Subject: small high-force gripper for our assembly machines

We build assembly machines for makers of valves and locks. We need a two-jaw pneumatic parallel gripper for small, heavy steel parts that lie in tight nests. We would take 1,500 a year. They are swapped between machines for years, so every one must fit the interfaces below.

At 6 bar the two fingers together must grip with 322 N, touching 10 mm above the jaws, and hold 1.6 kg by friction on oily steel. We also grip from inside, so opening must be as strong. Each jaw moves 2 mm, both centred, in 40 ms or less. Our air is between 3 and 8 bar. At rest, a jaw must bear 700 N pulling it straight out, or 15 N m from a side load on its finger. Jaw play may reach 0.03 mm, and tilt 0.15 degrees.

The gripper rides on a fast arm: no more than 150 g, and 70 x 32 x 35 mm high with the jaws open. It needs IP40, greasing without dismantling, and an M5 inlet for sealing air at up to 0.5 bar.

It has to fit:
- our plates: M4 screws from below on 35 x 22 mm with two 3 mm dowels 36 mm apart, or M3 bolts from above with 5 mm centring sleeves;
- our brackets: two M4 screws from the side, 35 mm apart;
- our fingers: M3 screws with 5 mm sleeves, 12 mm apart on top of each jaw and 6 mm apart in its end;
- M5 air fittings, and two standard 4 mm round-slot proximity switches.

This is a premium tool for us. A stopped line costs more than a gripper, so force and life come before price, but we will compare offers.

---

**What 322 N means inside 35 mm of height**

Each finger must press with 161 N, both ways. With a friction coefficient of 0.1 and a safety factor of 2, that holds 322 × 0.1 / 2 / 9.81 = 1.6 kg, so grip and payload are one requirement. The stroke is only 2 mm, so a longer piston stroke can be traded for force.

The first alternative is two opposed pistons that push the jaws directly. Each needs 161 / 0.6 = 268 mm², a round bore of 18.5 mm before any friction. With 2 mm of metal above and below and 12 mm for the jaws, that is 34.5 mm high, with no room for the rack that would centre them. I choose one upright piston and a wedge. The wedge centres both jaws by itself.

**The wedge angle**

The flanks lean 20° from the piston's axis, so 5.6 mm of piston gives 5.6 × tan 20° = 2.04 mm of jaw. At 30°, even this cylinder would give only 187 / tan 35.7° = 260 N before guide friction. At 15° the piston needs 7.6 mm. That adds 2 mm both to the cylinder and to the wedge's room, and the gripper becomes 35 mm high for force nobody asked for.

The wedge must also pull. Each side is a slanted T-hook, 4.1 mm wide on a 1.9 mm web, running in a T-recess in the jaw's nose. Its outer face opens the jaw and its two inner flanks close it. Play is 0.04 mm.

**An oval cylinder**

A 20 mm round bore gives 0.6 × (314 − 20) − 18 = 158 N on the rod side, with 18 N estimated for seal drag. That ends at about 290 N of grip: too little. A round bore of 361 mm² would do, but it is 21.4 mm across. Even in the full 32 mm width it leaves only 1.3 mm behind the switch slots.

An oval of 26 x 16 mm has 361 mm². In a body 28 mm wide it leaves 1.65 mm behind the slots. It gives 0.6 × 361 − 18 = 199 N rising (opening) and 0.6 × 341 − 18 = 187 N falling (closing).

Closing, each hook gives 93.5 / tan(20° + 5.7°) = 194 N. I estimate that guide friction takes some 23 N with the work 10 mm above the jaws, which leaves about 171 N a finger. Opening comes out much the same.

**Jaws that slide in the body itself**

Each jaw has a T-section in a slot along the whole 56 mm head. Separate adjustable gibs have no room: the pockets for the M3 bolt heads lie on the 22 mm pattern and leave 1.6 mm of wall beside the slot. So the play must come from the fit. The slot is hard anodised, lapped and gauged, and ground jaws are picked to match: 0.02 mm at the foot and 0.02 mm at the neck. A neck with 0.04 mm would be easier to match, but it would let the jaw move 0.01 mm more sideways than allowed.

A pull of 700 N spreads over two strips 1.65 mm wide and 23 mm long: 9 MPa on average. The 15 N m moment acts on contacts about 10 mm apart, so one lip takes 1,500 N. The 7.8 mm wall outside it then sees about 60 MPa in bending and tension, counted over the 17 mm that the bolt pocket leaves whole.

**When one jaw touches first**

At 8 bar the piston pushes with 271 N. If one jaw takes it all, about 271 / tan(20° + 11.4°) = 440 N acts sideways; I design for 450 N. Two wings on the wedge run in an upright keyway across the slot, and the rod runs in a bronze bush. The push also lies 8.7 mm off the axis. At the bottom of the stroke the wings are only 4.7 mm above the bush's middle, so the bush may take 271 × 8.7 / 4.7 = 500 N, or 31 MPa on 5 x 3.2 mm. The piston clears its bore by 0.15 mm all round and carries no side load.

**Keeping the height down round the rod**

The rod seal sits in a boss that hangs 2.3 mm below the cylinder's roof. The piston has a dish that rises over this boss and stops on it. At the bottom, the piston's hub drops into a well in the cap and stops there. Stops and seals therefore share the same height.

The seal is pushed in from above and the bush shuts it in. At 8 bar the air lifts the bush with 0.8 × 30.63 = 25 N. Its press fit alone resists this, so the bush and its seat are held to js7 and H7.

**Air, switches and grease**

The left M5 port feeds the roof of the bore and closes the jaws; the right one feeds below the piston and opens them. The narrowest drilling is 1.3 mm. At a piston speed of 200 mm/s, air runs through it at 361 × 200 / 1.33 = 54 m/s, far from choking.

Both galleries also reach plugged ports in the cap, so a plate can feed the gripper. The flat land round these ports is only 0.8 mm at its narrowest, so the plate's seal must be small. Switches slide up from below through a notch in the cap, and their leads leave through it. Two magnets in the piston work them. Two plugged M3 ports in front take grease, and an M5 port in the back takes sealing air. There are no other cables or hoses.

**Materials and processes at 1,500 a year**

No die pays at this number, and die-casting alloys take hard anodising badly, so the metal pieces are cut from bar or sheet.
- The housing is 7075-T6, milled and hard anodised. At about 66 g it is the heaviest piece; in steel it would weigh 184 g and break the mass limit alone.
- Jaws and wedge are 16MnCr5, milled or turned, case-hardened and ground. Recess corners and the rod's root are relieved for the grinding wheel.
- The piston is 6061-T6 and the cap 7075-T6, both milled and anodised.
- The bush is turned phosphor bronze.
- The cover is laser-cut 304 sheet, 0.61 mm thick.

Nitrile seals, magnets, screws and plugs are bought.

**Assembly and service**

Plugs, rod seal and bush go into the housing. The jaws slide in from the ends and wait 3.8 mm outside their closed place. The wedge comes down from above; its rod and wings find their guides, then its hooks enter and draw the jaws in. The piston, with magnets and seal, goes on from below with sealant in the rod's seat and one M3 screw. The cap and its seals follow, then the cover. Taking off cover, cap and piston screw frees the jaws, the wedge and the piston with its seal. The rod seal stays shut in under the pressed bush.

**Check against the request**

- Grip 322 N at 6 bar: about 340 N by estimate, both ways; to be tested.
- Payload 1.6 kg: 1.7 kg on that grip; to be tested with it.
- Stroke 2 mm, both centred: one wedge centres both jaws, but 2.04 mm less 0.04 mm of hook play leaves nothing for tolerances, so the piston's stroke must grow.
- 40 ms: 5.6 / 200 = 28 ms at the intended speed; to be tested.
- 3 to 8 bar: 84 N of pull remains at 3 bar; 8 bar to be proof tested.
- 700 N and 15 N m: met in the body, as 60 MPa, even tripled at the slot's square corners, stays far below the yield of about 500 MPa. The jaw's neck sees about 105 MPa over its solid 20 mm. Fingers fixed on top need class 12.9 screws for the full moment: 15,000 / 3 / 2 = 2,500 N each. Fingers in the end are not covered: 15,000 / 6 = 2,500 N a sleeve bears on an edge 0.5 mm thick, which must be made thicker.
- Play: 0.02 mm up and down and 0.02 mm sideways, met. The close neck raises the price, and whether it runs freely has to be tried. Along the stroke, missed: hook and wings allow 0.04 / cos 20° + 0.05 = 0.09 mm. Before release, hooks and wings together must keep within 0.03 mm. But wings that close would stop the wedge's tilting before the rod, with 0.05 mm of play, bears properly on its bush. So the fits of hooks, wings and rod, and how truly the bush lines up with the keyway, have to be worked out together. The model still lacks these closer fits. They will raise the price further, and whether they still run freely has to be tried.
- Tilt: met, 0.02 mm over 11.3 mm is 0.1°, with 0.15° allowed.
- Size: met, 60.1 x 28 x 31 mm open, within 70 x 32 x 35 mm.
- Mass: met, at most 135 g of 150 g.
- IP40: the way in between cover and jaw noses is 0.25 mm high, also with the jaws open; to be tested.
- Greasing, sealing air, plates, brackets, fingers, fittings and switch slots: all drawn at the requested sizes. For every gripper to fit, the hole positions still need tolerances, which the model lacks. Switching through the wall is to be tested.
- Life: not shown. The buyer must name the cycles, wear of hooks, bush and seals be worked out, and a way found to change the rod seal.
- Price: not costed; needed before an offer.

These weak spots are still open:
- With the jaws open, the hook pulls on jaw walls only 0.8 mm thick. One jaw closing alone at 8 bar bends them to roughly 209 N × 1.26 mm / 0.54 mm³ = 490 MPa, with 50 MPa of tension on top. The slot backs them up, but the notch in the recess's corners is not counted. A narrower hook must make room for thicker walls, and this needs a fatigue test.
- The bush is short for its side load; it must be lengthened into the 4 mm of height still free.
- The cap is only 0.5 mm thick under its screw heads; lower heads must make room for more.
- The jaws have no wipers, so dusty stations need the sealing air.
- The side holes cross the M4 base threads, so screws from below may enter only about 11 mm; the buyer must confirm his.

design.py (build123d, millimetres) builds the pieces and their assembly, and ends with product, the parts list, where each made piece names the folder of its shop programs. Its other words: bodies: what moves as one, the first standing still; joins: how the copies of a body hold; joints: a tree, each at 0 in the pose drawn; stops: copies that meet at the end of a range; loops: pins that close a linkage; cables: drawn only; order: each copy with the way it comes from, and how far; show: about six seconds of the product at work; stands: false if it is held, hung or bolted down; mounted: what a wall, door or bench holds; along: threaded on before the wire is fixed; yearly: how many are made in a year; spec: the ratings, loads, sizes and flows of such a product; aside: pushed off its place meanwhile; drives: what moves each axis; tools: tool points with their payload; tolerances: datums, sizes and fits that matter, by piece.

FILE: design.py
"""Pneumatic two-jaw parallel gripper, size 20, high-force version: an oval piston drives two T-guided jaws through a hooked wedge."""

from math import copysign, cos, pi, radians, sin, sqrt, tan

from build123d import *


# Housing, outside
WIDTH = 28
HEIGHT = 30
BASE_LENGTH = 44
HEAD_LENGTH = 56
HEAD_Z = 15  # underside of the overhanging head
CROWN_R = 75  # of the head's ends
CORNER_R = 0.4
BLEND_R = 0.4  # under the head, in the cap's recess and on the pockets' floors
EDGE_BREAK = 0.2
MOUTH_BREAK = 0.15
LEAD_IN = 0.3
SEAL_RAMP = 30  # angle of the lead-ins that a seal passes
RECESS_LENGTH = 28.4
RECESS_DEPTH = 3.1  # the cap and its screws stay inside the mounting face

# T-slot; its inside corners are square, as a T-slot cutter leaves them
SLOT_Z = 19
NECK_WIDTH = 6.6
FOOT_WIDTH = 12.4
FOOT_HEIGHT = 6
LIP_CHAMFER = 0.7  # clears the unground root of the jaw's neck
COAT_GROWTH = 0.03  # what the lapped hard anodising takes off a slot's width
FOOT_PLAY = 0.02 + COAT_GROWTH
NECK_PLAY = 0.02 + COAT_GROWTH

# Mounting faces: M4 on 35 x 22 from below, or M3 bolts from the pockets; two cross holes
MOUNT_X, MOUNT_Y = 17.5, 11
POCKET_WIDTH = 6.4
POCKET_Z = 19
SEAT_D, SEAT_DEPTH = 5, 1.3  # H8, for standard 5 mm centring sleeves round M3 bolts, in the jaws and in the base
DOWEL_X, DOWEL_D = 18, 3  # H7, for ISO 8734 dowels, which locate the base when M4 screws come from below
DOWEL_DEPTH, DOWEL_DRILL, REAM_STOCK = 4.5, 5.5, 0.2
CROSS_Z = 14.4
CROSS_D = 6
CROSS_DEPTH = 8  # from front and back, with M4 between

# Slots for standard 4 mm round-slot proximity switches
SENSOR_X, SENSOR_Y = 3, -11.7
SENSOR_D = 4.1
SENSOR_MOUTH = 3.2
EYE_D, EYE_Z = 4.2, 18
EYE_DEPTH = 4.4  # to a flat floor

# Jaws
JAW_STROKE = 2  # as rated, once the hooks' play is taken up
JAW_END = HEAD_LENGTH / 2
JAW_PROUD = 1  # above the housing
JAW_TOP = HEIGHT + JAW_PROUD - SLOT_Z
JAW_NECK = NECK_WIDTH - NECK_PLAY
FOOT_GAP = 0.15  # the foot's sides don't guide
JAW_FOOT = FOOT_WIDTH - 2 * FOOT_GAP
JAW_SOLE, JAW_SHOULDER = FOOT_PLAY / 2, FOOT_HEIGHT - FOOT_PLAY / 2
JAW_CHAMFER, JAW_TOP_CHAMFER = 0.4, 0.3
JAW_ROOT_R = 0.5
FINGER_X, FINGER_PITCH = 12.8, 12
END_HOLE_Y, END_HOLE_Z = 3, FOOT_HEIGHT / 2
FINGER_THREAD, FINGER_DRILL = 5.6, 6.5  # depths
END_THREAD, END_DRILL = 7, 8.5  # depths
NOSE_GAP = 0.25  # the nose runs under the cover
NOSE_TOP = HEIGHT - NOSE_GAP - SLOT_Z
NOSE_X = 0.5  # its tip, off the centre line when closed
NOSE_RAMP = 0.7  # depth over which the lead-in round the nose runs out

BORE_LENGTH, BORE_WIDTH = 26, 16
PISTON_STROKE = 5.6
ROOF_Z = 15
SPIGOT_HEIGHT, SPIGOT_PLAY = 2.3, 0.1
SPIGOT_LAND = 0.4  # under the cap seal's groove

# Rod gland, open from above: the seal lies on a ledge in a boss under the roof, and the bush shuts it in
ROD_D, ROD_PLAY = 5, 0.05
BUSH_D, BUSH_PRESS, BUSH_SINK = 9.5, 0.04, 0.1
BUSH_HEAD, BUSH_SPIGOT, BUSH_SPIGOT_PLAY = 2.5, 1, 0.1
BUSH_Z = SLOT_Z - BUSH_SINK - BUSH_HEAD
ROD_SEAL_D, ROD_SEAL_HEIGHT = 8, 2
GLAND_MOUTH_D, GLAND_LEDGE, GLAND_WIDTH = 6.5, 0.5, 2.2
GLAND_Z = BUSH_Z - BUSH_SPIGOT - GLAND_WIDTH
GLAND_BOSS_D, GLAND_BOSS_Z = 9.6, GLAND_Z - GLAND_LEDGE
GLAND_ACCESS_D = 11  # through the slot's lips, under the cover

# Piston: it hangs on the rod and clears the bore; its hub stops in the cap, and its dish on the gland's boss
PISTON_Z, PISTON_HEIGHT, PISTON_GAP = RECESS_DEPTH, 6, 0.15
HUB_D, DISH_D, WELL_D = 11.5, 10.2, 12.1
DISH_Z = GLAND_BOSS_Z - PISTON_STROKE - PISTON_Z
LAND, GROOVE_WIDTH = 0.7, 1.9
GROOVE_Z = PISTON_HEIGHT - LAND - GROOVE_WIDTH
RIM_Z = GROOVE_Z - LAND
ROD_SEAT_DEPTH = 1.5
MAGNET_D, MAGNET_HEIGHT, MAGNET_GAP = 3, 2.5, 0.1
MAGNET_X, MAGNET_Y = 6.1, -4.2

# Wedge; the hook's sizes are measured square to its slant, from the jaw's nose
WEDGE_ANGLE = 20
JAW_TRAVEL = PISTON_STROKE * tan(radians(WEDGE_ANGLE))
WEDGE_GAP = 0.3  # over the slot's floor when closed
WEDGE_Z = SLOT_Z + WEDGE_GAP
WEDGE_HEIGHT, WEDGE_WIDTH = 4.8, 6.2
HOOK_WIDTH, WEB_WIDTH, HOOK_LEAD_IN = 4.1, 1.9, 0.5
LIP_THICKNESS, HOOK_THICKNESS = 2.4, 2.6
HOOK_PLAY, CORE_GAP = 0.04, 0.25
HOOK_INNER, HOOK_OUTER = LIP_THICKNESS + HOOK_PLAY / 2, LIP_THICKNESS + HOOK_THICKNESS - HOOK_PLAY / 2
T_RECESS_WIDTH, THROAT_WIDTH = 4.9, 2.3
UNDERCUT_R, UNDERCUT = 0.4, 0.06  # the recess's corners lie behind its flanks, so that grinding wheel and hook run clear of them

# The wedge's two wings run in an upright keyway across the T-slot, and take the side load when one jaw meets the work first
KEYWAY_WIDTH, KEYWAY_LENGTH, KEYWAY_R = 4.5, 18, 1.7
WING_PLAY, WING_ROOT_R = 0.05 + COAT_GROWTH, 0.4
WING_WIDTH, WING_SPAN = KEYWAY_WIDTH - WING_PLAY, KEYWAY_LENGTH - 2 * KEYWAY_R

# Rod, in one piece with the wedge
ROD_LENGTH = WEDGE_Z - (PISTON_Z + DISH_Z - ROD_SEAT_DEPTH)
ROD_RELIEF_WIDTH, ROD_RELIEF_D, ROD_RELIEF_R = 0.55, 4.75, 0.4  # run-out for the grinding wheel
ROD_RAMP = 0.2
ROD_THREAD, ROD_DRILL = 6.5, 7.6  # depths

# O-rings; a groove's depth is measured from the bore's wall
PISTON_CORD, GROOVE_DEPTH = 1.5, 1.33  # sliding, squeezed 11 %
CORD, CORD_SEAT_WIDTH, CORD_SEAT_DEPTH = 1, 1.35, 0.75  # static, squeezed 25 %
GALLERY_SEAL_BORE = 2.5
GALLERY_SEAT_D = GALLERY_SEAL_BORE + 2 * CORD

# Air: the left port closes the jaws, the right one opens them
PORT_X, PORT_Z = 12, 9.8  # M5 pneumatic ports
PORT_THREAD, PORT_DRILL = 5, 6.2  # depths
AIR_D = 1.5
GALLERY_X, GALLERY_Y = 11.5, -9.2
PLUG_X, PLUG_Z = -11.3, 14.8
PLUG_SINK = 0.1
PLUG_LENGTH = 3
PLUG_THREAD, PLUG_DRILL = 4, 5.4  # depths
ROOF_FEED_DEPTH = 12.5
FLOOR_FEED_D = 1.3
FLOOR_FEED_Z, FLOOR_FEED_RISE = 5.7, 30  # where it leaves the bore, and its angle
GREASE_X, GREASE_Z = 2.5, 23
GREASE_DRILL = 6.3  # depth; it opens into the keyway's end and spares its flanks
PURGE_Z, PURGE_THREAD = 22, 4.5  # M5 sealing air port in the back; the tap stops short of the keyway

# Bottom cap
CAP_LENGTH, CAP_THICKNESS = 28, 3
CAP_Z = RECESS_DEPTH - CAP_THICKNESS
CAP_FLANGE = 0.5
CAP_SCREW_X, CAP_SCREW_Y = 7.4, 11.4
CAP_SCREW_LENGTH, CAP_SCREW_HOLE = 6, 2.7
CAP_THREAD, CAP_DRILL = 6.4, 7.6  # depths
CAP_SCREW_HEAD, CAP_SCREW_HEAD_HEIGHT = 4.5, 2.5
CAP_RELIEF_WIDTH = 5.2
CAP_NOTCH_R = 2.2

# Top cover
COVER_LENGTH, COVER_WIDTH, COVER_R = 17.8, 23, 3.4
COVER_THICKNESS = 0.61
COVER_GAP = 0.35  # to the steps of the closed jaws
JAW_STEP_X = COVER_LENGTH / 2 + COVER_GAP
COVER_SINK = 5.2
COVER_HOLE, COVER_SCREW_LENGTH = 4.4, 5
COVER_THREAD, COVER_DRILL = 5.2, 6.2  # depths

# Standard parts
M2_5, M3, M4, M5 = 2.5, 3, 4, 5
PITCH = {M2_5: 0.45, M3: 0.5, M4: 0.7, M5: 0.8}
DRILL_POINT = 140
COVER_SCREW_CONE, COVER_SCREW_RIM = 5.5, 0.25  # DIN 7991: a head of 5 x 1.5
PISTON_SCREW_LENGTH, PISTON_SCREW_HEAD = 8, 6.72
PISTON_SCREW_HOLE, PISTON_SCREW_SINK = 3.2, 0.1

# Places
MOUNT_HOLES = [(sx * MOUNT_X, sy * MOUNT_Y) for sx, sy in ((1, 1), (-1, 1), (-1, -1), (1, -1))]
CAP_SCREWS = [(sx * CAP_SCREW_X, sy * CAP_SCREW_Y) for sx, sy in ((1, 1), (-1, 1), (-1, -1), (1, -1))]
COVER_SCREWS = [(s * (COVER_LENGTH / 2 - COVER_R), s * (COVER_WIDTH / 2 - COVER_R)) for s in (-1, 1)]
DOWELS = [(s * DOWEL_X, 0) for s in (-1, 1)]
SENSORS = [(s * SENSOR_X, SENSOR_Y) for s in (-1, 1)]
GALLERIES = [(s * GALLERY_X, GALLERY_Y) for s in (-1, 1)]
GALLERY_TOPS = [PLUG_Z, PORT_Z]
MAGNETS = [(s * MAGNET_X, MAGNET_Y) for s in (-1, 1)]
CROSS_HOLES = [(s * MOUNT_X, CROSS_Z) for s in (-1, 1)]
PORTS = [(s * PORT_X, PORT_Z) for s in (-1, 1)]
EYES = [(s * SENSOR_X, EYE_Z) for s in (-1, 1)]
GREASE_PORTS = [(s * GREASE_X, GREASE_Z) for s in (-1, 1)]
FINGER_HOLES = [(FINGER_X + k * FINGER_PITCH, 0) for k in range(2)]
END_HOLES = [(s * END_HOLE_Y, END_HOLE_Z) for s in (-1, 1)]

# Planes, each with its normal out of the metal
TOP = Plane.XY.offset(HEIGHT)
FRONT = Plane.XZ.offset(WIDTH / 2)
BACK = Plane((0, WIDTH / 2, 0), x_dir=(-1, 0, 0), z_dir=(0, 1, 0))
FLIP = Rot(180, 0, 0)
DOWN = (Align.CENTER, Align.CENTER, Align.MAX)
UP = (Align.CENTER, Align.CENTER, Align.MIN)


def slant(nose_z):
    """The plane across the right-hand hook: x points square into the jaw from its nose, z up the slant."""
    a = radians(WEDGE_ANGLE)
    return Plane((NOSE_X, 0, nose_z), x_dir=(cos(a), 0, sin(a)), z_dir=(-sin(a), 0, cos(a)))


JAW_SLANT = slant(NOSE_TOP)
WEDGE_SLANT = slant(SLOT_Z + NOSE_TOP - WEDGE_Z)
SLANT_RUN = 2 * NOSE_TOP
NOSE = Plane(JAW_SLANT.origin, x_dir=(0, 1, 0), z_dir=JAW_SLANT.x_dir)


def floor_feed():
    """The slanted drilling from the bore's wall up to the right gallery: its mouth, direction and depth."""
    centre = Vector((BORE_LENGTH - BORE_WIDTH) / 2, 0, FLOOR_FEED_Z)
    run = Vector(GALLERY_X, GALLERY_Y, FLOOR_FEED_Z) - centre
    rise = radians(FLOOR_FEED_RISE)
    way = run.normalized() * cos(rise) + Vector(0, 0, sin(rise))
    return centre + run.normalized() * BORE_WIDTH / 2, way, (run.length - BORE_WIDTH / 2) / cos(rise)


def below(z, places):
    """Places on a face that looks down."""
    return [Pos(x, y, z) * FLIP for x, y in places]


def on(plane, places):
    return [plane.location * Pos(x, y) for x, y in places]


def point_length(d):
    return d / 2 / tan(radians(DRILL_POINT / 2))


def face_at(piece, z):
    """The largest level face at this height."""
    return piece.faces().filter_by(Plane.XY).filter_by_position(Axis.Z, z - 0.01, z + 0.01).sort_by(SortBy.AREA)[-1]


def ramp_length(rise):
    return rise / tan(radians(SEAL_RAMP))


# Hole features; each works at the current locations


def counterbore(d, depth):
    Cylinder(d / 2, depth, align=DOWN, mode=Mode.SUBTRACT)


def countersink(d, size):
    Cone(d / 2, d / 2 + size, size, align=DOWN, mode=Mode.SUBTRACT)


def seal_ramp(d):
    Cone(d / 2, d / 2 + LEAD_IN, ramp_length(LEAD_IN), align=DOWN, mode=Mode.SUBTRACT)


def drill(d, depth):
    counterbore(d, depth)
    with Locations((0, 0, -depth)):
        Cone(0, d / 2, point_length(d), align=DOWN, mode=Mode.SUBTRACT)


def tapped(d, thread, depth):
    counterbore(d, thread)
    drill(d - PITCH[d], depth)


def port(d, thread, depth):
    tapped(d, thread, depth)
    countersink(d, MOUTH_BREAK)


def sleeve_seat():
    counterbore(SEAT_D, SEAT_DEPTH)
    countersink(SEAT_D, MOUTH_BREAK)


# Outlines


def oval(grow=0):
    """The bore's outline, grown all round."""
    with BuildSketch() as outline:
        SlotOverall(BORE_LENGTH + 2 * grow, BORE_WIDTH + 2 * grow)
    return outline.sketch


def base_outline():
    with BuildSketch() as outline:
        RectangleRounded(BASE_LENGTH, WIDTH, CORNER_R)
    return outline.sketch


def head_outline():
    x, y = HEAD_LENGTH / 2 - CROWN_R + sqrt(CROWN_R**2 - (WIDTH / 2) ** 2), WIDTH / 2
    with BuildSketch() as outline:
        with BuildLine():
            for side in (-1, 1):
                Line((-side * x, -side * y), (side * x, -side * y))
                ThreePointArc((side * x, -side * y), (side * HEAD_LENGTH / 2, 0), (side * x, side * y))
        make_face()
        fillet(outline.vertices(), CORNER_R)
    return outline.sketch


def open_pocket(x, y, width):
    """A round-ended pocket about a screw, which runs out through the nearer long face."""
    with BuildSketch() as outline:
        with Locations((x, y + copysign(width / 2, y))):
            SlotCenterToCenter(width, width, rotation=90)
    return outline.sketch


def bolt_pocket(x, y):
    """The same about a mounting hole, flared so that it breaks the upright edges of its mouth."""
    r, neck, out = POCKET_WIDTH / 2, copysign(WIDTH / 2 - EDGE_BREAK, y), copysign(POCKET_WIDTH / 2, y)
    with BuildSketch() as outline:
        with BuildLine():
            ThreePointArc((x - r, y), (x, y - out), (x + r, y))
            Polyline((x + r, y), (x + r, neck), (x + 2 * r, neck + out), (x - 2 * r, neck + out), (x - r, neck), (x - r, y))
        make_face()
    return outline.sketch


def keyway_outline():
    with BuildSketch() as outline:
        RectangleRounded(KEYWAY_WIDTH, KEYWAY_LENGTH, KEYWAY_R)
    return outline.sketch


def cap_blank():
    with BuildSketch() as outline:
        RectangleRounded(CAP_LENGTH, WIDTH, CORNER_R)
    return outline.sketch


def cap_notch():
    """The way in for the proximity switches."""
    with BuildSketch() as outline:
        with Locations((0, SENSOR_Y + CAP_NOTCH_R - WIDTH / 4)):
            RectangleRounded(2 * (SENSOR_X + CAP_NOTCH_R), WIDTH / 2, CAP_NOTCH_R)
    return outline.sketch


def cover_outline():
    with BuildSketch() as outline:
        RectangleRounded(COVER_LENGTH, COVER_WIDTH, COVER_R)
    return outline.sketch


def nose_outline(grow):
    """The jaw's section as it lies in the slanted nose, grown at the sides and below; it runs on past the top."""
    level = lambda z: (z - NOSE_TOP) / cos(radians(WEDGE_ANGLE))
    neck, foot, sole, shoulder = JAW_NECK / 2 + grow, JAW_FOOT / 2 + grow, level(JAW_SOLE) - grow, level(JAW_SHOULDER) + grow
    half = [(foot, sole), (foot, shoulder), (neck, shoulder), (neck, level(JAW_TOP))]
    with BuildSketch() as outline:
        Polygon(*half, *[(-y, z) for y, z in half[::-1]], align=None)
        fillet([v for v in outline.vertices() if abs(v.X) < neck + 1 and v.Y < 0], JAW_ROOT_R - grow)
    return outline.sketch


def recess_outline(stock=0):
    """The T-recess in a jaw's nose, across its slant; stock stays on the two driving flanks, and none in the undercut corners."""
    middle, end = LIP_THICKNESS + HOOK_THICKNESS / 2, T_RECESS_WIDTH / 2 - UNDERCUT_R
    with BuildSketch() as outline:
        with Locations((middle, 0)):
            Rectangle(HOOK_THICKNESS - 2 * stock, 2 * end)
        with Locations((middle, end), (middle, -end)):
            SlotOverall(HOOK_THICKNESS + 2 * UNDERCUT, 2 * UNDERCUT_R)
        Rectangle(2 * middle, THROAT_WIDTH)
    return outline.sketch


def wedge_x(u, z):
    """Where the slanted plane at u from the nose cuts the height z of the wedge."""
    a = radians(WEDGE_ANGLE)
    return NOSE_X + (WEDGE_SLANT.origin.Z - z) * tan(a) + u / cos(a)


def hook_flank(u, into):
    """Up the right-hand flank at u, from the underside through its lead-in to the top; into: the way along x to the hook's metal."""
    rise = HOOK_LEAD_IN * cos(radians(WEDGE_ANGLE))
    return [(wedge_x(u, 0) + into * HOOK_LEAD_IN, 0), (wedge_x(u, rise), rise), (wedge_x(u, WEDGE_HEIGHT), WEDGE_HEIGHT)]


def wedge_outline(right, left=None):
    """A part of the wedge from the front, between two rising flanks; the left one is the right one's mirror image unless it is given."""
    with BuildSketch(Plane.XZ) as outline:
        Polygon(*right, *(left or [(-x, z) for x, z in right])[::-1], align=None)
    return outline.sketch


# Made pieces


def make_housing():
    with BuildPart() as housing:
        extrude(base_outline(), HEAD_Z)
        with Locations((0, 0, HEAD_Z)):
            Box(2 * HEAD_LENGTH, 2 * WIDTH, HEIGHT - HEAD_Z, align=UP)
        fillet(face_at(housing, HEAD_Z).inner_wires()[0].edges(), BLEND_R)
        extrude(head_outline(), HEIGHT, mode=Mode.INTERSECT)

        # Bolt pockets
        for x, y in MOUNT_HOLES:
            pocket = extrude(Pos(Z=POCKET_Z) * bolt_pocket(x, y), HEIGHT, dir=(0, 0, 1), mode=Mode.PRIVATE)
            add(pocket.solid().fillet(BLEND_R, pocket.edges().group_by(Axis.Z)[0]), mode=Mode.SUBTRACT)
        chamfer(face_at(housing, HEIGHT).edges(), EDGE_BREAK)

        # Keyway for the wedge's wings, and the way in for the rod's seal and bush
        extrude(Pos(Z=SLOT_Z) * keyway_outline(), HEIGHT, mode=Mode.SUBTRACT)
        chamfer(face_at(housing, HEIGHT).inner_wires()[0].edges(), LEAD_IN)
        with Locations(TOP):
            counterbore(GLAND_ACCESS_D, HEIGHT - SLOT_Z)

        # T-slot
        with BuildSketch(Plane.YZ):
            neck, foot, lip = NECK_WIDTH / 2, FOOT_WIDTH / 2, SLOT_Z + FOOT_HEIGHT
            half = [(foot, SLOT_Z), (foot, lip), (neck + LIP_CHAMFER, lip), (neck, lip + LIP_CHAMFER), (neck, HEIGHT + 1)]
            Polygon(*half, *[(-y, z) for y, z in half[::-1]], align=None)
        extrude(amount=HEAD_LENGTH, both=True, mode=Mode.SUBTRACT)

        # Recess for the cap
        with BuildSketch(Plane.XZ):
            RectangleRounded(RECESS_LENGTH, 2 * RECESS_DEPTH, BLEND_R)
        extrude(amount=WIDTH, both=True, mode=Mode.SUBTRACT)
        with Locations(below(RECESS_DEPTH, CAP_SCREWS)):
            tapped(M2_5, CAP_THREAD, CAP_DRILL)

        # Cylinder, with a lead-in for the seals of piston and cap
        extrude(oval(), ROOF_Z, mode=Mode.SUBTRACT)
        joint = face_at(housing, RECESS_DEPTH)
        chamfer(joint.inner_wires().sort_by(SortBy.LENGTH)[-1].edges(), LEAD_IN, angle=90 - SEAL_RAMP, reference=joint)

        # Boss under the roof, with the seats of the rod's bush and seal
        with Locations((0, 0, GLAND_BOSS_Z)):
            Cylinder(GLAND_BOSS_D / 2, ROOF_Z - GLAND_BOSS_Z, align=UP)
        with Locations((0, 0, SLOT_Z)):
            counterbore(BUSH_D, SLOT_Z - BUSH_Z)
            seal_ramp(BUSH_D)
        with Locations((0, 0, BUSH_Z)):
            counterbore(ROD_SEAL_D, BUSH_Z - GLAND_Z)
            seal_ramp(ROD_SEAL_D)
            counterbore(GLAND_MOUTH_D, BUSH_Z - GLAND_BOSS_Z)

        # Mounting holes
        with Locations(below(0, MOUNT_HOLES)):
            counterbore(M4, POCKET_Z)
            sleeve_seat()
        with Locations(below(0, DOWELS)):
            drill(DOWEL_D - REAM_STOCK, DOWEL_DRILL)
            counterbore(DOWEL_D, DOWEL_DEPTH)
            countersink(DOWEL_D, LEAD_IN)
        with Locations(on(FRONT, CROSS_HOLES) + on(BACK, CROSS_HOLES)):
            counterbore(CROSS_D, CROSS_DEPTH)
            countersink(CROSS_D, MOUTH_BREAK)
        with Locations(on(BACK, CROSS_HOLES)):
            counterbore(M4, WIDTH)

        # Sensor slots
        with Locations(below(RECESS_DEPTH, SENSORS)):
            drill(SENSOR_D, EYE_Z - RECESS_DEPTH)
        with Locations([(x, y, 0) for x, y in SENSORS]):
            Box(SENSOR_MOUTH, SENSOR_D, EYE_Z, align=(Align.CENTER, Align.MAX, Align.MIN), mode=Mode.SUBTRACT)
        with Locations(on(FRONT, EYES)):
            counterbore(EYE_D, EYE_DEPTH)

        # Working air ports
        with Locations(on(FRONT, PORTS)):
            port(M5, PORT_THREAD, PORT_DRILL)

        # Galleries from the base ports up through the working ports
        for place, top in zip(GALLERIES, GALLERY_TOPS):
            with Locations(below(RECESS_DEPTH, [place])):
                drill(AIR_D, top - RECESS_DEPTH)
                counterbore(GALLERY_SEAT_D, CORD_SEAT_DEPTH)

        # Plugged cross drilling from the left gallery to the roof of the bore
        with Locations(on(FRONT, [(PLUG_X, PLUG_Z)])):
            port(M2_5, PLUG_THREAD, PLUG_DRILL)
            drill(AIR_D, ROOF_FEED_DEPTH)

        # Slanted drilling from under the piston to the right gallery
        mouth, way, depth = floor_feed()
        with Locations(Plane(mouth - way * FLOOR_FEED_D, z_dir=-way).location):
            drill(FLOOR_FEED_D, depth + FLOOR_FEED_D)

        # Grease ports into the wedge's room
        with Locations(on(FRONT, GREASE_PORTS)):
            port(M3, PLUG_THREAD, GREASE_DRILL)

        # Sealing air port
        with Locations(on(BACK, [(0, PURGE_Z)])):
            port(M5, PURGE_THREAD, PORT_DRILL)

        # Cover screws; their heads reach below the thin cover
        with Locations(on(TOP, COVER_SCREWS)):
            tapped(M2_5, COVER_THREAD, COVER_DRILL)
            countersink(M2_5, (COVER_HOLE - M2_5) / 2)
    return housing.part


def make_jaw():
    """The right-hand jaw, closed; the origin lies on the gripper's axis, in the floor of the slot."""
    with BuildPart() as jaw:
        with BuildSketch(Plane.YZ) as section:
            neck, foot = JAW_NECK / 2, JAW_FOOT / 2
            half = [(foot, JAW_SOLE), (foot, JAW_SHOULDER), (neck, JAW_SHOULDER), (neck, JAW_TOP)]
            Polygon(*half, *[(-y, z) for y, z in half[::-1]], align=None)
            chamfer([v for v in section.vertices() if abs(v.X) > neck + 1], JAW_CHAMFER)
            fillet([v for v in section.vertices() if abs(v.X) < neck + 1 and v.Y < JAW_TOP - 1], JAW_ROOT_R)
            chamfer(section.vertices().group_by(Axis.Y)[-1], JAW_TOP_CHAMFER)
        extrude(amount=JAW_END)

        # Step under the cover
        with Locations((0, 0, NOSE_TOP)):
            Box(2 * JAW_STEP_X, JAW_FOOT, JAW_TOP, align=UP, mode=Mode.SUBTRACT)

        # Slanted nose, with a lead-in for the slot and the T-recess for the wedge's hook
        tip = loft([NOSE * nose_outline(-LEAD_IN), NOSE.offset(NOSE_RAMP) * nose_outline(NOSE_RAMP - LEAD_IN)], ruled=True, mode=Mode.PRIVATE)
        tip &= jaw.part
        split(bisect_by=NOSE.offset(NOSE_RAMP), keep=Keep.TOP)
        add(tip)
        extrude(JAW_SLANT * recess_outline(), SLANT_RUN, both=True, mode=Mode.SUBTRACT)

        # Finger threads with their sleeve seats, on top and in the end
        with Locations(on(Plane.XY.offset(JAW_TOP), FINGER_HOLES)):
            tapped(M3, FINGER_THREAD, FINGER_DRILL)
            sleeve_seat()
        with Locations(on(Plane.YZ.offset(JAW_END), END_HOLES)):
            tapped(M3, END_THREAD, END_DRILL)
            sleeve_seat()
    return jaw.part


def make_wedge():
    """Two slanted T-hooks and two guide wings on a core, in one piece with the rod; the origin lies under the core"""
    outer, inner = hook_flank(HOOK_OUTER, -1), hook_flank(HOOK_INNER, 1)
    r, relief = (ROD_D - ROD_PLAY) / 2, ROD_RELIEF_D / 2
    with BuildPart() as wedge:
        # Core and wings, trimmed to clear the jaws' noses
        with BuildSketch() as plan:
            Rectangle(WING_SPAN, WEDGE_WIDTH)
            Rectangle(WING_WIDTH, WING_SPAN)
            fillet(plan.vertices().sort_by_distance((0, 0, 0))[:4], WING_ROOT_R)
        extrude(amount=WEDGE_HEIGHT)
        extrude(wedge_outline([(wedge_x(-CORE_GAP, z), z) for z in (0, WEDGE_HEIGHT)]), WING_SPAN, both=True, mode=Mode.INTERSECT)

        # Web and hooks
        extrude(wedge_outline(outer), WEB_WIDTH / 2, both=True)
        extrude(wedge_outline(outer, inner), HOOK_WIDTH / 2, both=True)
        mirror(about=Plane.YZ)

        # Rod, with a ramp that leads it through its seal
        with BuildSketch(Plane.XZ):
            Polygon((0, -ROD_LENGTH), (r - ROD_RAMP, -ROD_LENGTH), (r, ramp_length(ROD_RAMP) - ROD_LENGTH), (r, -ROD_RELIEF_WIDTH - ramp_length(r - relief)),
                    (relief, -ROD_RELIEF_WIDTH), (relief, 0), (0, 0), align=None)
        revolve(axis=Axis.Z)
        fillet(face_at(wedge, 0).inner_wires()[0].edges(), ROD_RELIEF_R)

        # Blind thread for the piston screw
        with Locations(below(-ROD_LENGTH, [(0, 0)])):
            tapped(M3, ROD_THREAD, ROD_DRILL)
    return wedge.part


def make_rod_bush():
    """Bearing of the rod and back of its seal; the origin lies in the shoulder that stops it"""
    with BuildPart() as bush:
        Cylinder((BUSH_D + BUSH_PRESS) / 2, BUSH_HEAD, align=UP)
        chamfer(face_at(bush, 0).edges(), MOUTH_BREAK)
        Cylinder((ROD_SEAL_D - BUSH_SPIGOT_PLAY) / 2, BUSH_SPIGOT, align=DOWN)
        with Locations((0, 0, BUSH_HEAD)):
            counterbore(ROD_D, BUSH_HEAD + BUSH_SPIGOT)
            countersink(ROD_D, LEAD_IN)
    return bush.part


def make_piston():
    """Oval piston; the origin lies under its hub"""
    with BuildPart() as piston:
        Cylinder(HUB_D / 2, RIM_Z, align=UP)

        # Rim, with a land on each side of the seal
        extrude(Pos(Z=GROOVE_Z) * oval(-GROOVE_DEPTH), GROOVE_WIDTH)
        for z in (RIM_Z, GROOVE_Z + GROOVE_WIDTH):
            extrude(Pos(Z=z) * oval(-PISTON_GAP), LAND)
        chamfer(face_at(piston, PISTON_HEIGHT).edges(), LEAD_IN)

        # Dish for the gland's boss, and the seat that centres the piston on the rod
        with Locations((0, 0, PISTON_HEIGHT)):
            counterbore(DISH_D, PISTON_HEIGHT - DISH_Z)
            counterbore(PISTON_SCREW_HOLE, PISTON_HEIGHT)
        with Locations((0, 0, DISH_Z)):
            counterbore(ROD_D, ROD_SEAT_DEPTH)
            countersink(ROD_D, LEAD_IN)
        with Locations(FLIP):
            countersink(PISTON_SCREW_HOLE, (PISTON_SCREW_HEAD - PISTON_SCREW_HOLE) / 2 + PISTON_SCREW_SINK)

        # Magnet pockets, on the side of the sensor slots
        with Locations(on(Plane.XY.offset(PISTON_HEIGHT), MAGNETS)):
            counterbore(MAGNET_D + MAGNET_GAP, MAGNET_HEIGHT + MAGNET_GAP)
            countersink(MAGNET_D + MAGNET_GAP, MOUTH_BREAK)
    return piston.part


def make_bottom_cap():
    with BuildPart() as cap:
        extrude(cap_blank(), CAP_THICKNESS)
        chamfer(face_at(cap, CAP_THICKNESS).edges(), EDGE_BREAK)
        extrude(cap_notch(), CAP_THICKNESS, mode=Mode.SUBTRACT)

        # Spigot that pilots in the bore, with the groove of its seal and a well for the piston's hub
        groove, top = CAP_THICKNESS + SPIGOT_LAND, CAP_THICKNESS + SPIGOT_HEIGHT
        extrude(Pos(Z=groove) * oval(-CORD_SEAT_DEPTH), CORD_SEAT_WIDTH)
        for low, high in ((CAP_THICKNESS, groove), (groove + CORD_SEAT_WIDTH, top)):
            extrude(Pos(Z=low) * oval(-SPIGOT_PLAY / 2), high - low)
        chamfer(face_at(cap, top).edges(), LEAD_IN)
        with Locations((0, 0, top)):
            counterbore(WELL_D, SPIGOT_HEIGHT)

        # Reliefs for the screw heads
        for x, y in CAP_SCREWS:
            extrude(open_pocket(x, y, CAP_RELIEF_WIDTH), CAP_THICKNESS - CAP_FLANGE, mode=Mode.SUBTRACT)
        with Locations(below(0, CAP_SCREWS)):
            counterbore(CAP_SCREW_HOLE, CAP_THICKNESS)

        # Base air ports
        with Locations(below(0, GALLERIES)):
            counterbore(M2_5, CAP_THICKNESS)
    return cap.part


def make_top_cover():
    with BuildPart() as cover:
        extrude(cover_outline(), COVER_THICKNESS)
        fillet(face_at(cover, COVER_THICKNESS).edges(), EDGE_BREAK)
        with Locations(on(Plane.XY.offset(COVER_THICKNESS), COVER_SCREWS)):
            counterbore(COVER_HOLE, COVER_THICKNESS)
            countersink(COVER_HOLE, (COVER_SINK - COVER_HOLE) / 2)
    return cover.part


# Bought pieces


def oval_path(grow):
    """A line round the bore that starts in the middle of the back."""
    x, r = (BORE_LENGTH - BORE_WIDTH) / 2, BORE_WIDTH / 2 + grow
    with BuildLine() as path:
        Line((0, r), (x, r))
        ThreePointArc((x, r), (x + r, 0), (x, -r))
        Line((x, -r), (-x, -r))
        ThreePointArc((-x, -r), (-x - r, 0), (-x, r))
        Line((-x, r), (0, r))
    return path.wire()


def oval_ring(cord, depth):
    """A round O-ring, stretched into an oval groove of this depth; its cord is drawn free"""
    with BuildPart() as seal:
        with BuildSketch(Plane.YZ) as section:
            with Locations(((BORE_WIDTH - depth) / 2, 0)):
                Circle(cord / 2)
        sweep(section.sketch, oval_path(-depth / 2))
    return seal.part


def make_piston_seal():
    """O-ring 19 x 1.5, stretched 4 %"""
    return oval_ring(PISTON_CORD, GROOVE_DEPTH)


def make_cap_seal():
    """O-ring 20 x 1, stretched 4 %"""
    return oval_ring(CORD, CORD_SEAT_DEPTH)


def make_gallery_seal():
    with BuildPart() as seal:
        Torus((GALLERY_SEAL_BORE + CORD) / 2, CORD / 2)
    return seal.part


def make_rod_seal():
    """U-ring, drawn free, with its lips toward the cylinder"""
    inner, outer, flare, lip = ROD_D / 2, ROD_SEAL_D / 2, 0.2, 0.5
    with BuildPart() as seal:
        with BuildSketch(Plane.XZ):
            Polygon((inner, ROD_SEAL_HEIGHT), (inner, 1), (inner - flare, 0.2), (inner, 0), (inner - flare + lip, 0), ((inner + outer) / 2, 1),
                    (outer + flare - lip, 0), (outer, 0), (outer + flare, 0.2), (outer, 1), (outer, ROD_SEAL_HEIGHT), align=None)
        revolve(axis=Axis.Z)
    return seal.part


def make_magnet():
    with BuildPart() as magnet:
        Cylinder(MAGNET_D / 2, MAGNET_HEIGHT, align=UP)
        chamfer(magnet.edges().filter_by(GeomType.CIRCLE), 0.15)
    return magnet.part


def hex_socket(z, key, depth):
    with BuildSketch(Plane.XY.offset(z)) as socket:
        RegularPolygon(key / 2, 6, major_radius=False, rotation=15)
    extrude(socket.sketch, -depth, mode=Mode.SUBTRACT)


def make_cap_screw():
    with BuildPart() as screw:
        Cylinder(M2_5 / 2, CAP_SCREW_LENGTH, align=DOWN)
        Cylinder(CAP_SCREW_HEAD / 2, CAP_SCREW_HEAD_HEIGHT, align=UP)
        rims = screw.edges().filter_by(GeomType.CIRCLE).sort_by(Axis.Z)
        chamfer(rims[0], 0.3)
        fillet(screw.edges().filter_by(GeomType.CIRCLE).sort_by(Axis.Z)[-1], 0.25)
        hex_socket(CAP_SCREW_HEAD_HEIGHT, key=2, depth=1.4)
    return screw.part


def countersunk_screw(d, length, head, rim, key, socket):
    with BuildPart() as screw:
        with BuildSketch(Plane.XZ):
            Polygon((0, 0), (0, -length), (d * 0.4, -length), (d / 2, -length + d * 0.1), (d / 2, (d - head) / 2),
                    (head / 2 - rim, -rim), (head / 2 - rim, 0), align=None)
        revolve(axis=Axis.Z)
        hex_socket(0, key, socket)
    return screw.part


def make_cover_screw():
    return countersunk_screw(M2_5, COVER_SCREW_LENGTH, COVER_SCREW_CONE, rim=COVER_SCREW_RIM, key=1.5, socket=1.1)


def make_piston_screw():
    return countersunk_screw(M3, PISTON_SCREW_LENGTH, PISTON_SCREW_HEAD, rim=0.05, key=2, socket=1.3)


def grub_screw(d, length, key, socket):
    with BuildPart() as screw:
        Cylinder(d / 2, length, align=DOWN)
        chamfer(screw.edges().filter_by(GeomType.CIRCLE).sort_by(Axis.Z)[0], d * 0.12)
        chamfer(screw.edges().filter_by(GeomType.CIRCLE).sort_by(Axis.Z)[-1], d * 0.06)
        hex_socket(0, key, socket)
    return screw.part


def make_air_plug():
    return grub_screw(M2_5, PLUG_LENGTH, key=1.3, socket=1.2)


def make_grease_plug():
    return grub_screw(M3, PLUG_LENGTH, key=1.5, socket=1.2)


def make_sealing_air_plug():
    return grub_screw(M5, PLUG_LENGTH, key=2.5, socket=1.6)


if __name__ == "__main__":
    housing, jaw, wedge, piston = make_housing(), make_jaw(), make_wedge(), make_piston()
    rod_bush, bottom_cap, top_cover, magnet = make_rod_bush(), make_bottom_cap(), make_top_cover(), make_magnet()
    piston_seal, rod_seal, cap_seal, gallery_seal = make_piston_seal(), make_rod_seal(), make_cap_seal(), make_gallery_seal()
    cap_screw, cover_screw, piston_screw = make_cap_screw(), make_cover_screw(), make_piston_screw()
    air_plug, grease_plug, sealing_air_plug = make_air_plug(), make_grease_plug(), make_sealing_air_plug()
    sunk = Pos(Z=-PLUG_SINK)

    assembly = Compound(children=[
        Location() * housing,  # Housing-1
        Location((0, 0, SLOT_Z)) * jaw,  # Jaw-1
        Location((0, 0, SLOT_Z), (0, 0, 180)) * jaw,  # Jaw-2
        Location((0, 0, WEDGE_Z)) * wedge,  # Wedge-1
        Location((0, 0, PISTON_Z)) * piston,  # Piston-1
        Location((0, 0, PISTON_Z + GROOVE_Z + GROOVE_WIDTH / 2)) * piston_seal,  # Piston seal-1
        Location((0, 0, PISTON_Z + PISTON_SCREW_SINK), (180, 0, 0)) * piston_screw,  # Piston screw-1
        *[Location((x, y, PISTON_Z + PISTON_HEIGHT - MAGNET_GAP - MAGNET_HEIGHT)) * magnet for x, y in MAGNETS],  # Magnet
        Location((0, 0, BUSH_Z)) * rod_bush,  # Rod bush-1
        Location((0, 0, GLAND_Z + GLAND_WIDTH - ROD_SEAL_HEIGHT)) * rod_seal,  # Rod seal-1
        Location((0, 0, CAP_Z)) * bottom_cap,  # Bottom cap-1
        Location((0, 0, RECESS_DEPTH + SPIGOT_LAND + CORD_SEAT_WIDTH / 2)) * cap_seal,  # Cap seal-1
        *[Location((x, y, RECESS_DEPTH + CORD_SEAT_DEPTH / 2)) * gallery_seal for x, y in GALLERIES],  # Gallery seal
        *[place * cap_screw for place in below(RECESS_DEPTH - CAP_FLANGE, CAP_SCREWS)],  # Cap screw
        Location((0, 0, HEIGHT)) * top_cover,  # Top cover-1
        *[place * cover_screw for place in on(TOP.offset(COVER_THICKNESS + (COVER_SCREW_CONE - COVER_SINK) / 2), COVER_SCREWS)],  # Cover screw
        *[place * sunk * grease_plug for place in on(FRONT, GREASE_PORTS)],  # Grease plug
        *[place * sunk * air_plug for place in on(FRONT, [(PLUG_X, PLUG_Z)]) + below(CAP_Z, GALLERIES)],  # Air plug
        BACK.location * Pos(0, PURGE_Z) * sunk * sealing_air_plug,  # Sealing air plug-1
    ])

BORE_AREA = pi * BORE_WIDTH**2 / 4 + (BORE_LENGTH - BORE_WIDTH) * BORE_WIDTH
GUIDE_Z = SLOT_Z + FOOT_HEIGHT / 2
HOOK_Z = WEDGE_Z + WEDGE_HEIGHT / 2
HOOK_X = wedge_x(LIP_THICKNESS + HOOK_THICKNESS / 2, WEDGE_HEIGHT / 2)
HOOK_WAY = WEDGE_SLANT.z_dir
FINGER_SEAT = [FINGER_X + FINGER_PITCH / 2, 0, SLOT_Z + JAW_TOP]
SIDES = {"right jaw": (1, "Jaw-1"), "left jaw": (-1, "Jaw-2")}
JAW_ENTRY = WEDGE_SLANT.origin.Z * tan(radians(WEDGE_ANGLE))  # how far out the jaws stand when the hooks enter them
SEAL_DRAG = 18  # newtons, estimated for both seals under pressure


def pull(bar):
    """What the cylinder gives on its weaker side, the rod's, which closes the jaws."""
    return round(bar / 10 * (BORE_AREA - pi * ROD_D**2 / 4) - SEAL_DRAG)


def screw_thread(d, male, start, end):
    return {"male": male, "d": d, "pitch": PITCH[d], "from": [0, 0, start], "to": [0, 0, end]}


product = {
    "name": "Pneumatic parallel gripper, size 20, high force",
    "yearly": 1500,
    "stands": False,
    "mounted": ["Housing-1"],
    "pieces": {
        "Housing": {"folder": "housing", "material": "aluminium 7075-T6", "finish": "anodised aluminium"},
        "Jaw": {"folder": "jaw", "material": "case-hardening steel 16MnCr5", "finish": "blackened steel"},
        "Wedge": {"folder": "wedge", "material": "case-hardening steel 16MnCr5", "finish": "blackened steel",
                  "threads": [screw_thread(M3, False, -ROD_LENGTH, ROD_THREAD - ROD_LENGTH)]},
        "Rod bush": {"folder": "rod_bush", "material": "phosphor bronze", "finish": "bronze"},
        "Piston": {"folder": "piston", "material": "aluminium 6061-T6", "finish": "anodised aluminium"},
        "Bottom cap": {"folder": "bottom_cap", "material": "aluminium 7075-T6", "finish": "anodised aluminium"},
        "Top cover": {"folder": "top_cover", "material": "stainless steel 304", "finish": "stainless steel"},
        "Piston seal": {"bought": "O-ring 19x1.5 NBR", "material": "rubber NBR", "finish": "black rubber"},
        "Rod seal": {"bought": "U-ring rod seal 5x8x2 NBR", "material": "rubber NBR", "finish": "black rubber"},
        "Cap seal": {"bought": "O-ring 20x1 NBR", "material": "rubber NBR", "finish": "black rubber"},
        "Gallery seal": {"bought": "ORING 2.5x1", "material": "rubber NBR"},
        "Magnet": {"bought": "MAGNET 3x2.5"},
        "Piston screw": {"bought": "ISO10642 M3x8"},
        "Cap screw": {"bought": "ISO4762 M2.5x6", "finish": "stainless steel"},
        "Cover screw": {"bought": "countersunk socket screw DIN 7991 M2.5x5 A2", "material": "stainless steel 304", "finish": "stainless steel",
                        "threads": [screw_thread(M2_5, True, (M2_5 - COVER_SCREW_CONE) / 2, -COVER_SCREW_LENGTH)]},
        "Grease plug": {"bought": "ISO4026 M3x3", "finish": "stainless steel"},
        "Air plug": {"bought": "ISO4026 M2.5x3", "finish": "stainless steel"},
        "Sealing air plug": {"bought": "ISO4026 M5x3", "finish": "stainless steel"},
    },
    "bodies": {
        "frame": ["Housing-1"],
        "piston": ["Piston-1", "Wedge-1", "Piston seal-1", "Piston screw-1", "Magnet-1", "Magnet-2"],
        "right jaw": ["Jaw-1"],
        "left jaw": ["Jaw-2"],
    },
    # Both magnets lie with the same pole up
    "joins": [["Magnet-1", "Piston-1", "glue"], ["Magnet-2", "Piston-1", "glue"], ["Rod bush-1", "Housing-1", "press"]],
    # The air pushes the bush away from its shoulder, so its press fit alone keeps the rod seal in
    "tolerances": {
        "Rod bush": {"features": [{"at": [(BUSH_D + BUSH_PRESS) / 2, 0, BUSH_HEAD / 2], "size": "js7", "ra": 0.8}]},
        "Housing": {"features": [{"at": [BUSH_D / 2, 0, BUSH_Z + BUSH_HEAD / 2], "size": "H7", "ra": 0.8}]},
    },
    "joints": [
        {"name": "piston", "type": "slide", "on": "frame", "moves": "piston", "at": [0, 0, BUSH_Z], "axis": [0, 0, 1], "range": [0, PISTON_STROKE]},
        *[{"name": name, "type": "slide", "on": "frame", "moves": name, "at": [side * MOUNT_X, 0, GUIDE_Z], "axis": [side, 0, 0], "range": [0, JAW_TRAVEL]}
          for name, (side, _) in SIDES.items()],
    ],
    # Each hook runs in the slanted recess of its jaw: a rising wedge spreads the jaws, a falling one draws them in.
    "loops": [{"between": [name, "piston"], "type": "slot", "at": [side * HOOK_X, 0, HOOK_Z], "axis": [0, 1, 0],
               "along": [side * HOOK_WAY.X, 0, HOOK_WAY.Z]} for name, (side, _) in SIDES.items()],
    "stops": [
        {"joint": "piston", "at": 0, "between": ["Piston-1", "Bottom cap-1"]},
        {"joint": "piston", "at": PISTON_STROKE, "between": ["Piston-1", "Housing-1"]},
    ],
    "drives": [{"joint": "piston", "by": ["Housing-1", "Piston-1"], "rated": pull(6), "peak": pull(8), "speed": 200}],
    # The payload is an estimate of what the grip holds by friction; it hangs on both jaws, and is listed on one
    "tools": [{"on": "Jaw-1", "at": FINGER_SEAT, "payload_kg": 1.6}],
    # Supply: filtered air at 3 to 8 bar from the host's 5/2 valve, to the two M5 ports; sealing air to 0.5 bar at the back.
    # There is no electric part: the user's proximity switches slide into the slots and bring their own leads.
    "cables": [],
    "order": [
        # All plugs go in with thread sealant, and all screws with threadlocker
        {"put": ["Housing-1"]},
        {"put": ["Grease plug-1", "Grease plug-2", "Air plug-1"], "from": [0, -1, 0], "travel": 8},
        {"put": ["Sealing air plug-1"], "from": [0, 1, 0], "travel": 8},
        {"put": ["Rod seal-1"], "from": [0, 0, 1], "travel": 20},
        {"put": ["Rod bush-1"], "from": [0, 0, 1], "travel": 18},
        *[{"put": [copy], "from": [side, 0, 0], "travel": 30} for side, copy in SIDES.values()],
        # The jaws wait beyond their open place; rod and wings find their guides, then the hooks enter and draw the jaws in
        {"put": ["Wedge-1"], "from": [0, 0, 1], "travel": 28, "aside": {copy: [side * JAW_ENTRY, 0, 0] for side, copy in SIDES.values()}},
        {"group": "piston", "steps": [
            {"put": ["Piston-1"]},
            {"put": ["Magnet-1", "Magnet-2"], "from": [0, 0, 1], "travel": 8},
            {"put": ["Piston seal-1"], "from": [0, 0, 1], "travel": 8},
        ]},
        # Anaerobic sealant in the rod's seat shuts the way between the two chambers; the screw takes 0.8 N m
        {"put": ["@piston"], "from": [0, 0, -1], "travel": 14},
        {"put": ["Piston screw-1"], "from": [0, 0, -1], "travel": 18},
        {"put": ["Gallery seal-1", "Gallery seal-2"], "from": [0, 0, -1], "travel": 8},
        {"group": "cap", "steps": [
            {"put": ["Bottom cap-1"]},
            {"put": ["Air plug-2", "Air plug-3"], "from": [0, 0, -1], "travel": 8},
            {"put": ["Cap seal-1"], "from": [0, 0, 1], "travel": 6},
        ]},
        {"put": ["@cap"], "from": [0, 0, -1], "travel": 10},
        {"put": [f"Cap screw-{k}" for k in range(1, 5)], "from": [0, 0, -1], "travel": 12},
        {"put": ["Top cover-1"], "from": [0, 0, 1], "travel": 8},
        {"put": ["Cover screw-1", "Cover screw-2"], "from": [0, 0, 1], "travel": 10},
    ],
    "show": [
        {"move": {"piston": PISTON_STROKE}, "seconds": 1.2},
        {"move": {"piston": 0}, "seconds": 1.2},
        {"move": {"piston": PISTON_STROKE}, "seconds": 0.8},
        {"move": {"piston": 0}, "seconds": 0.8},
        {"move": {"piston": PISTON_STROKE}, "seconds": 1},
        {"move": {"piston": 0}, "seconds": 1},
    ],
    "spec": {
        "size": [HEAD_LENGTH, WIDTH, SLOT_Z + JAW_TOP],
        "grams": 135,
        "ip": 40,
        "mates": [["Housing-1", "M5"], ["Housing-1", "M4"], ["Jaw-1", "M3"], ["Jaw-2", "M3"]],
        # The closing grip of 322 N is that of both jaws together, and is listed on one
        "work": [{"drive": "piston", "by": "fluid", "out": "right jaw", "travel": JAW_STROKE, "newtons": 322, "rated": pull(6)}],
        # Highest pressure, the rated pull on a jaw, its rated moment of 15 N m on a 50 mm finger, and one jaw alone on the work at 8 bar
        "loads": [
            {"in": "Housing-1", "bar": 8},
            {"on": "Jaw-1", "newtons": 700, "way": [0, 0, 1], "at": FINGER_SEAT},
            {"on": "Jaw-1", "newtons": 300, "way": [0, 1, 0], "at": [FINGER_SEAT[0], 0, GUIDE_Z + 50]},
            {"on": "Wedge-1", "newtons": 450, "way": [1, 0, 0], "at": [HOOK_X, 0, HOOK_Z]},
        ],
        "flows": [
            {"of": "air", "bar": 6, "in": [-PORT_X, 1 - WIDTH / 2, PORT_Z], "out": [-BORE_WIDTH / 2, 0, ROOF_Z - 2], "bore": 1},
            {"of": "air", "bar": 6, "in": [PORT_X, 1 - WIDTH / 2, PORT_Z], "out": [BORE_WIDTH / 2, 0, RECESS_DEPTH + SPIGOT_HEIGHT + 1], "open": {"piston": PISTON_STROKE}, "bore": 1},
        ],
    },
}
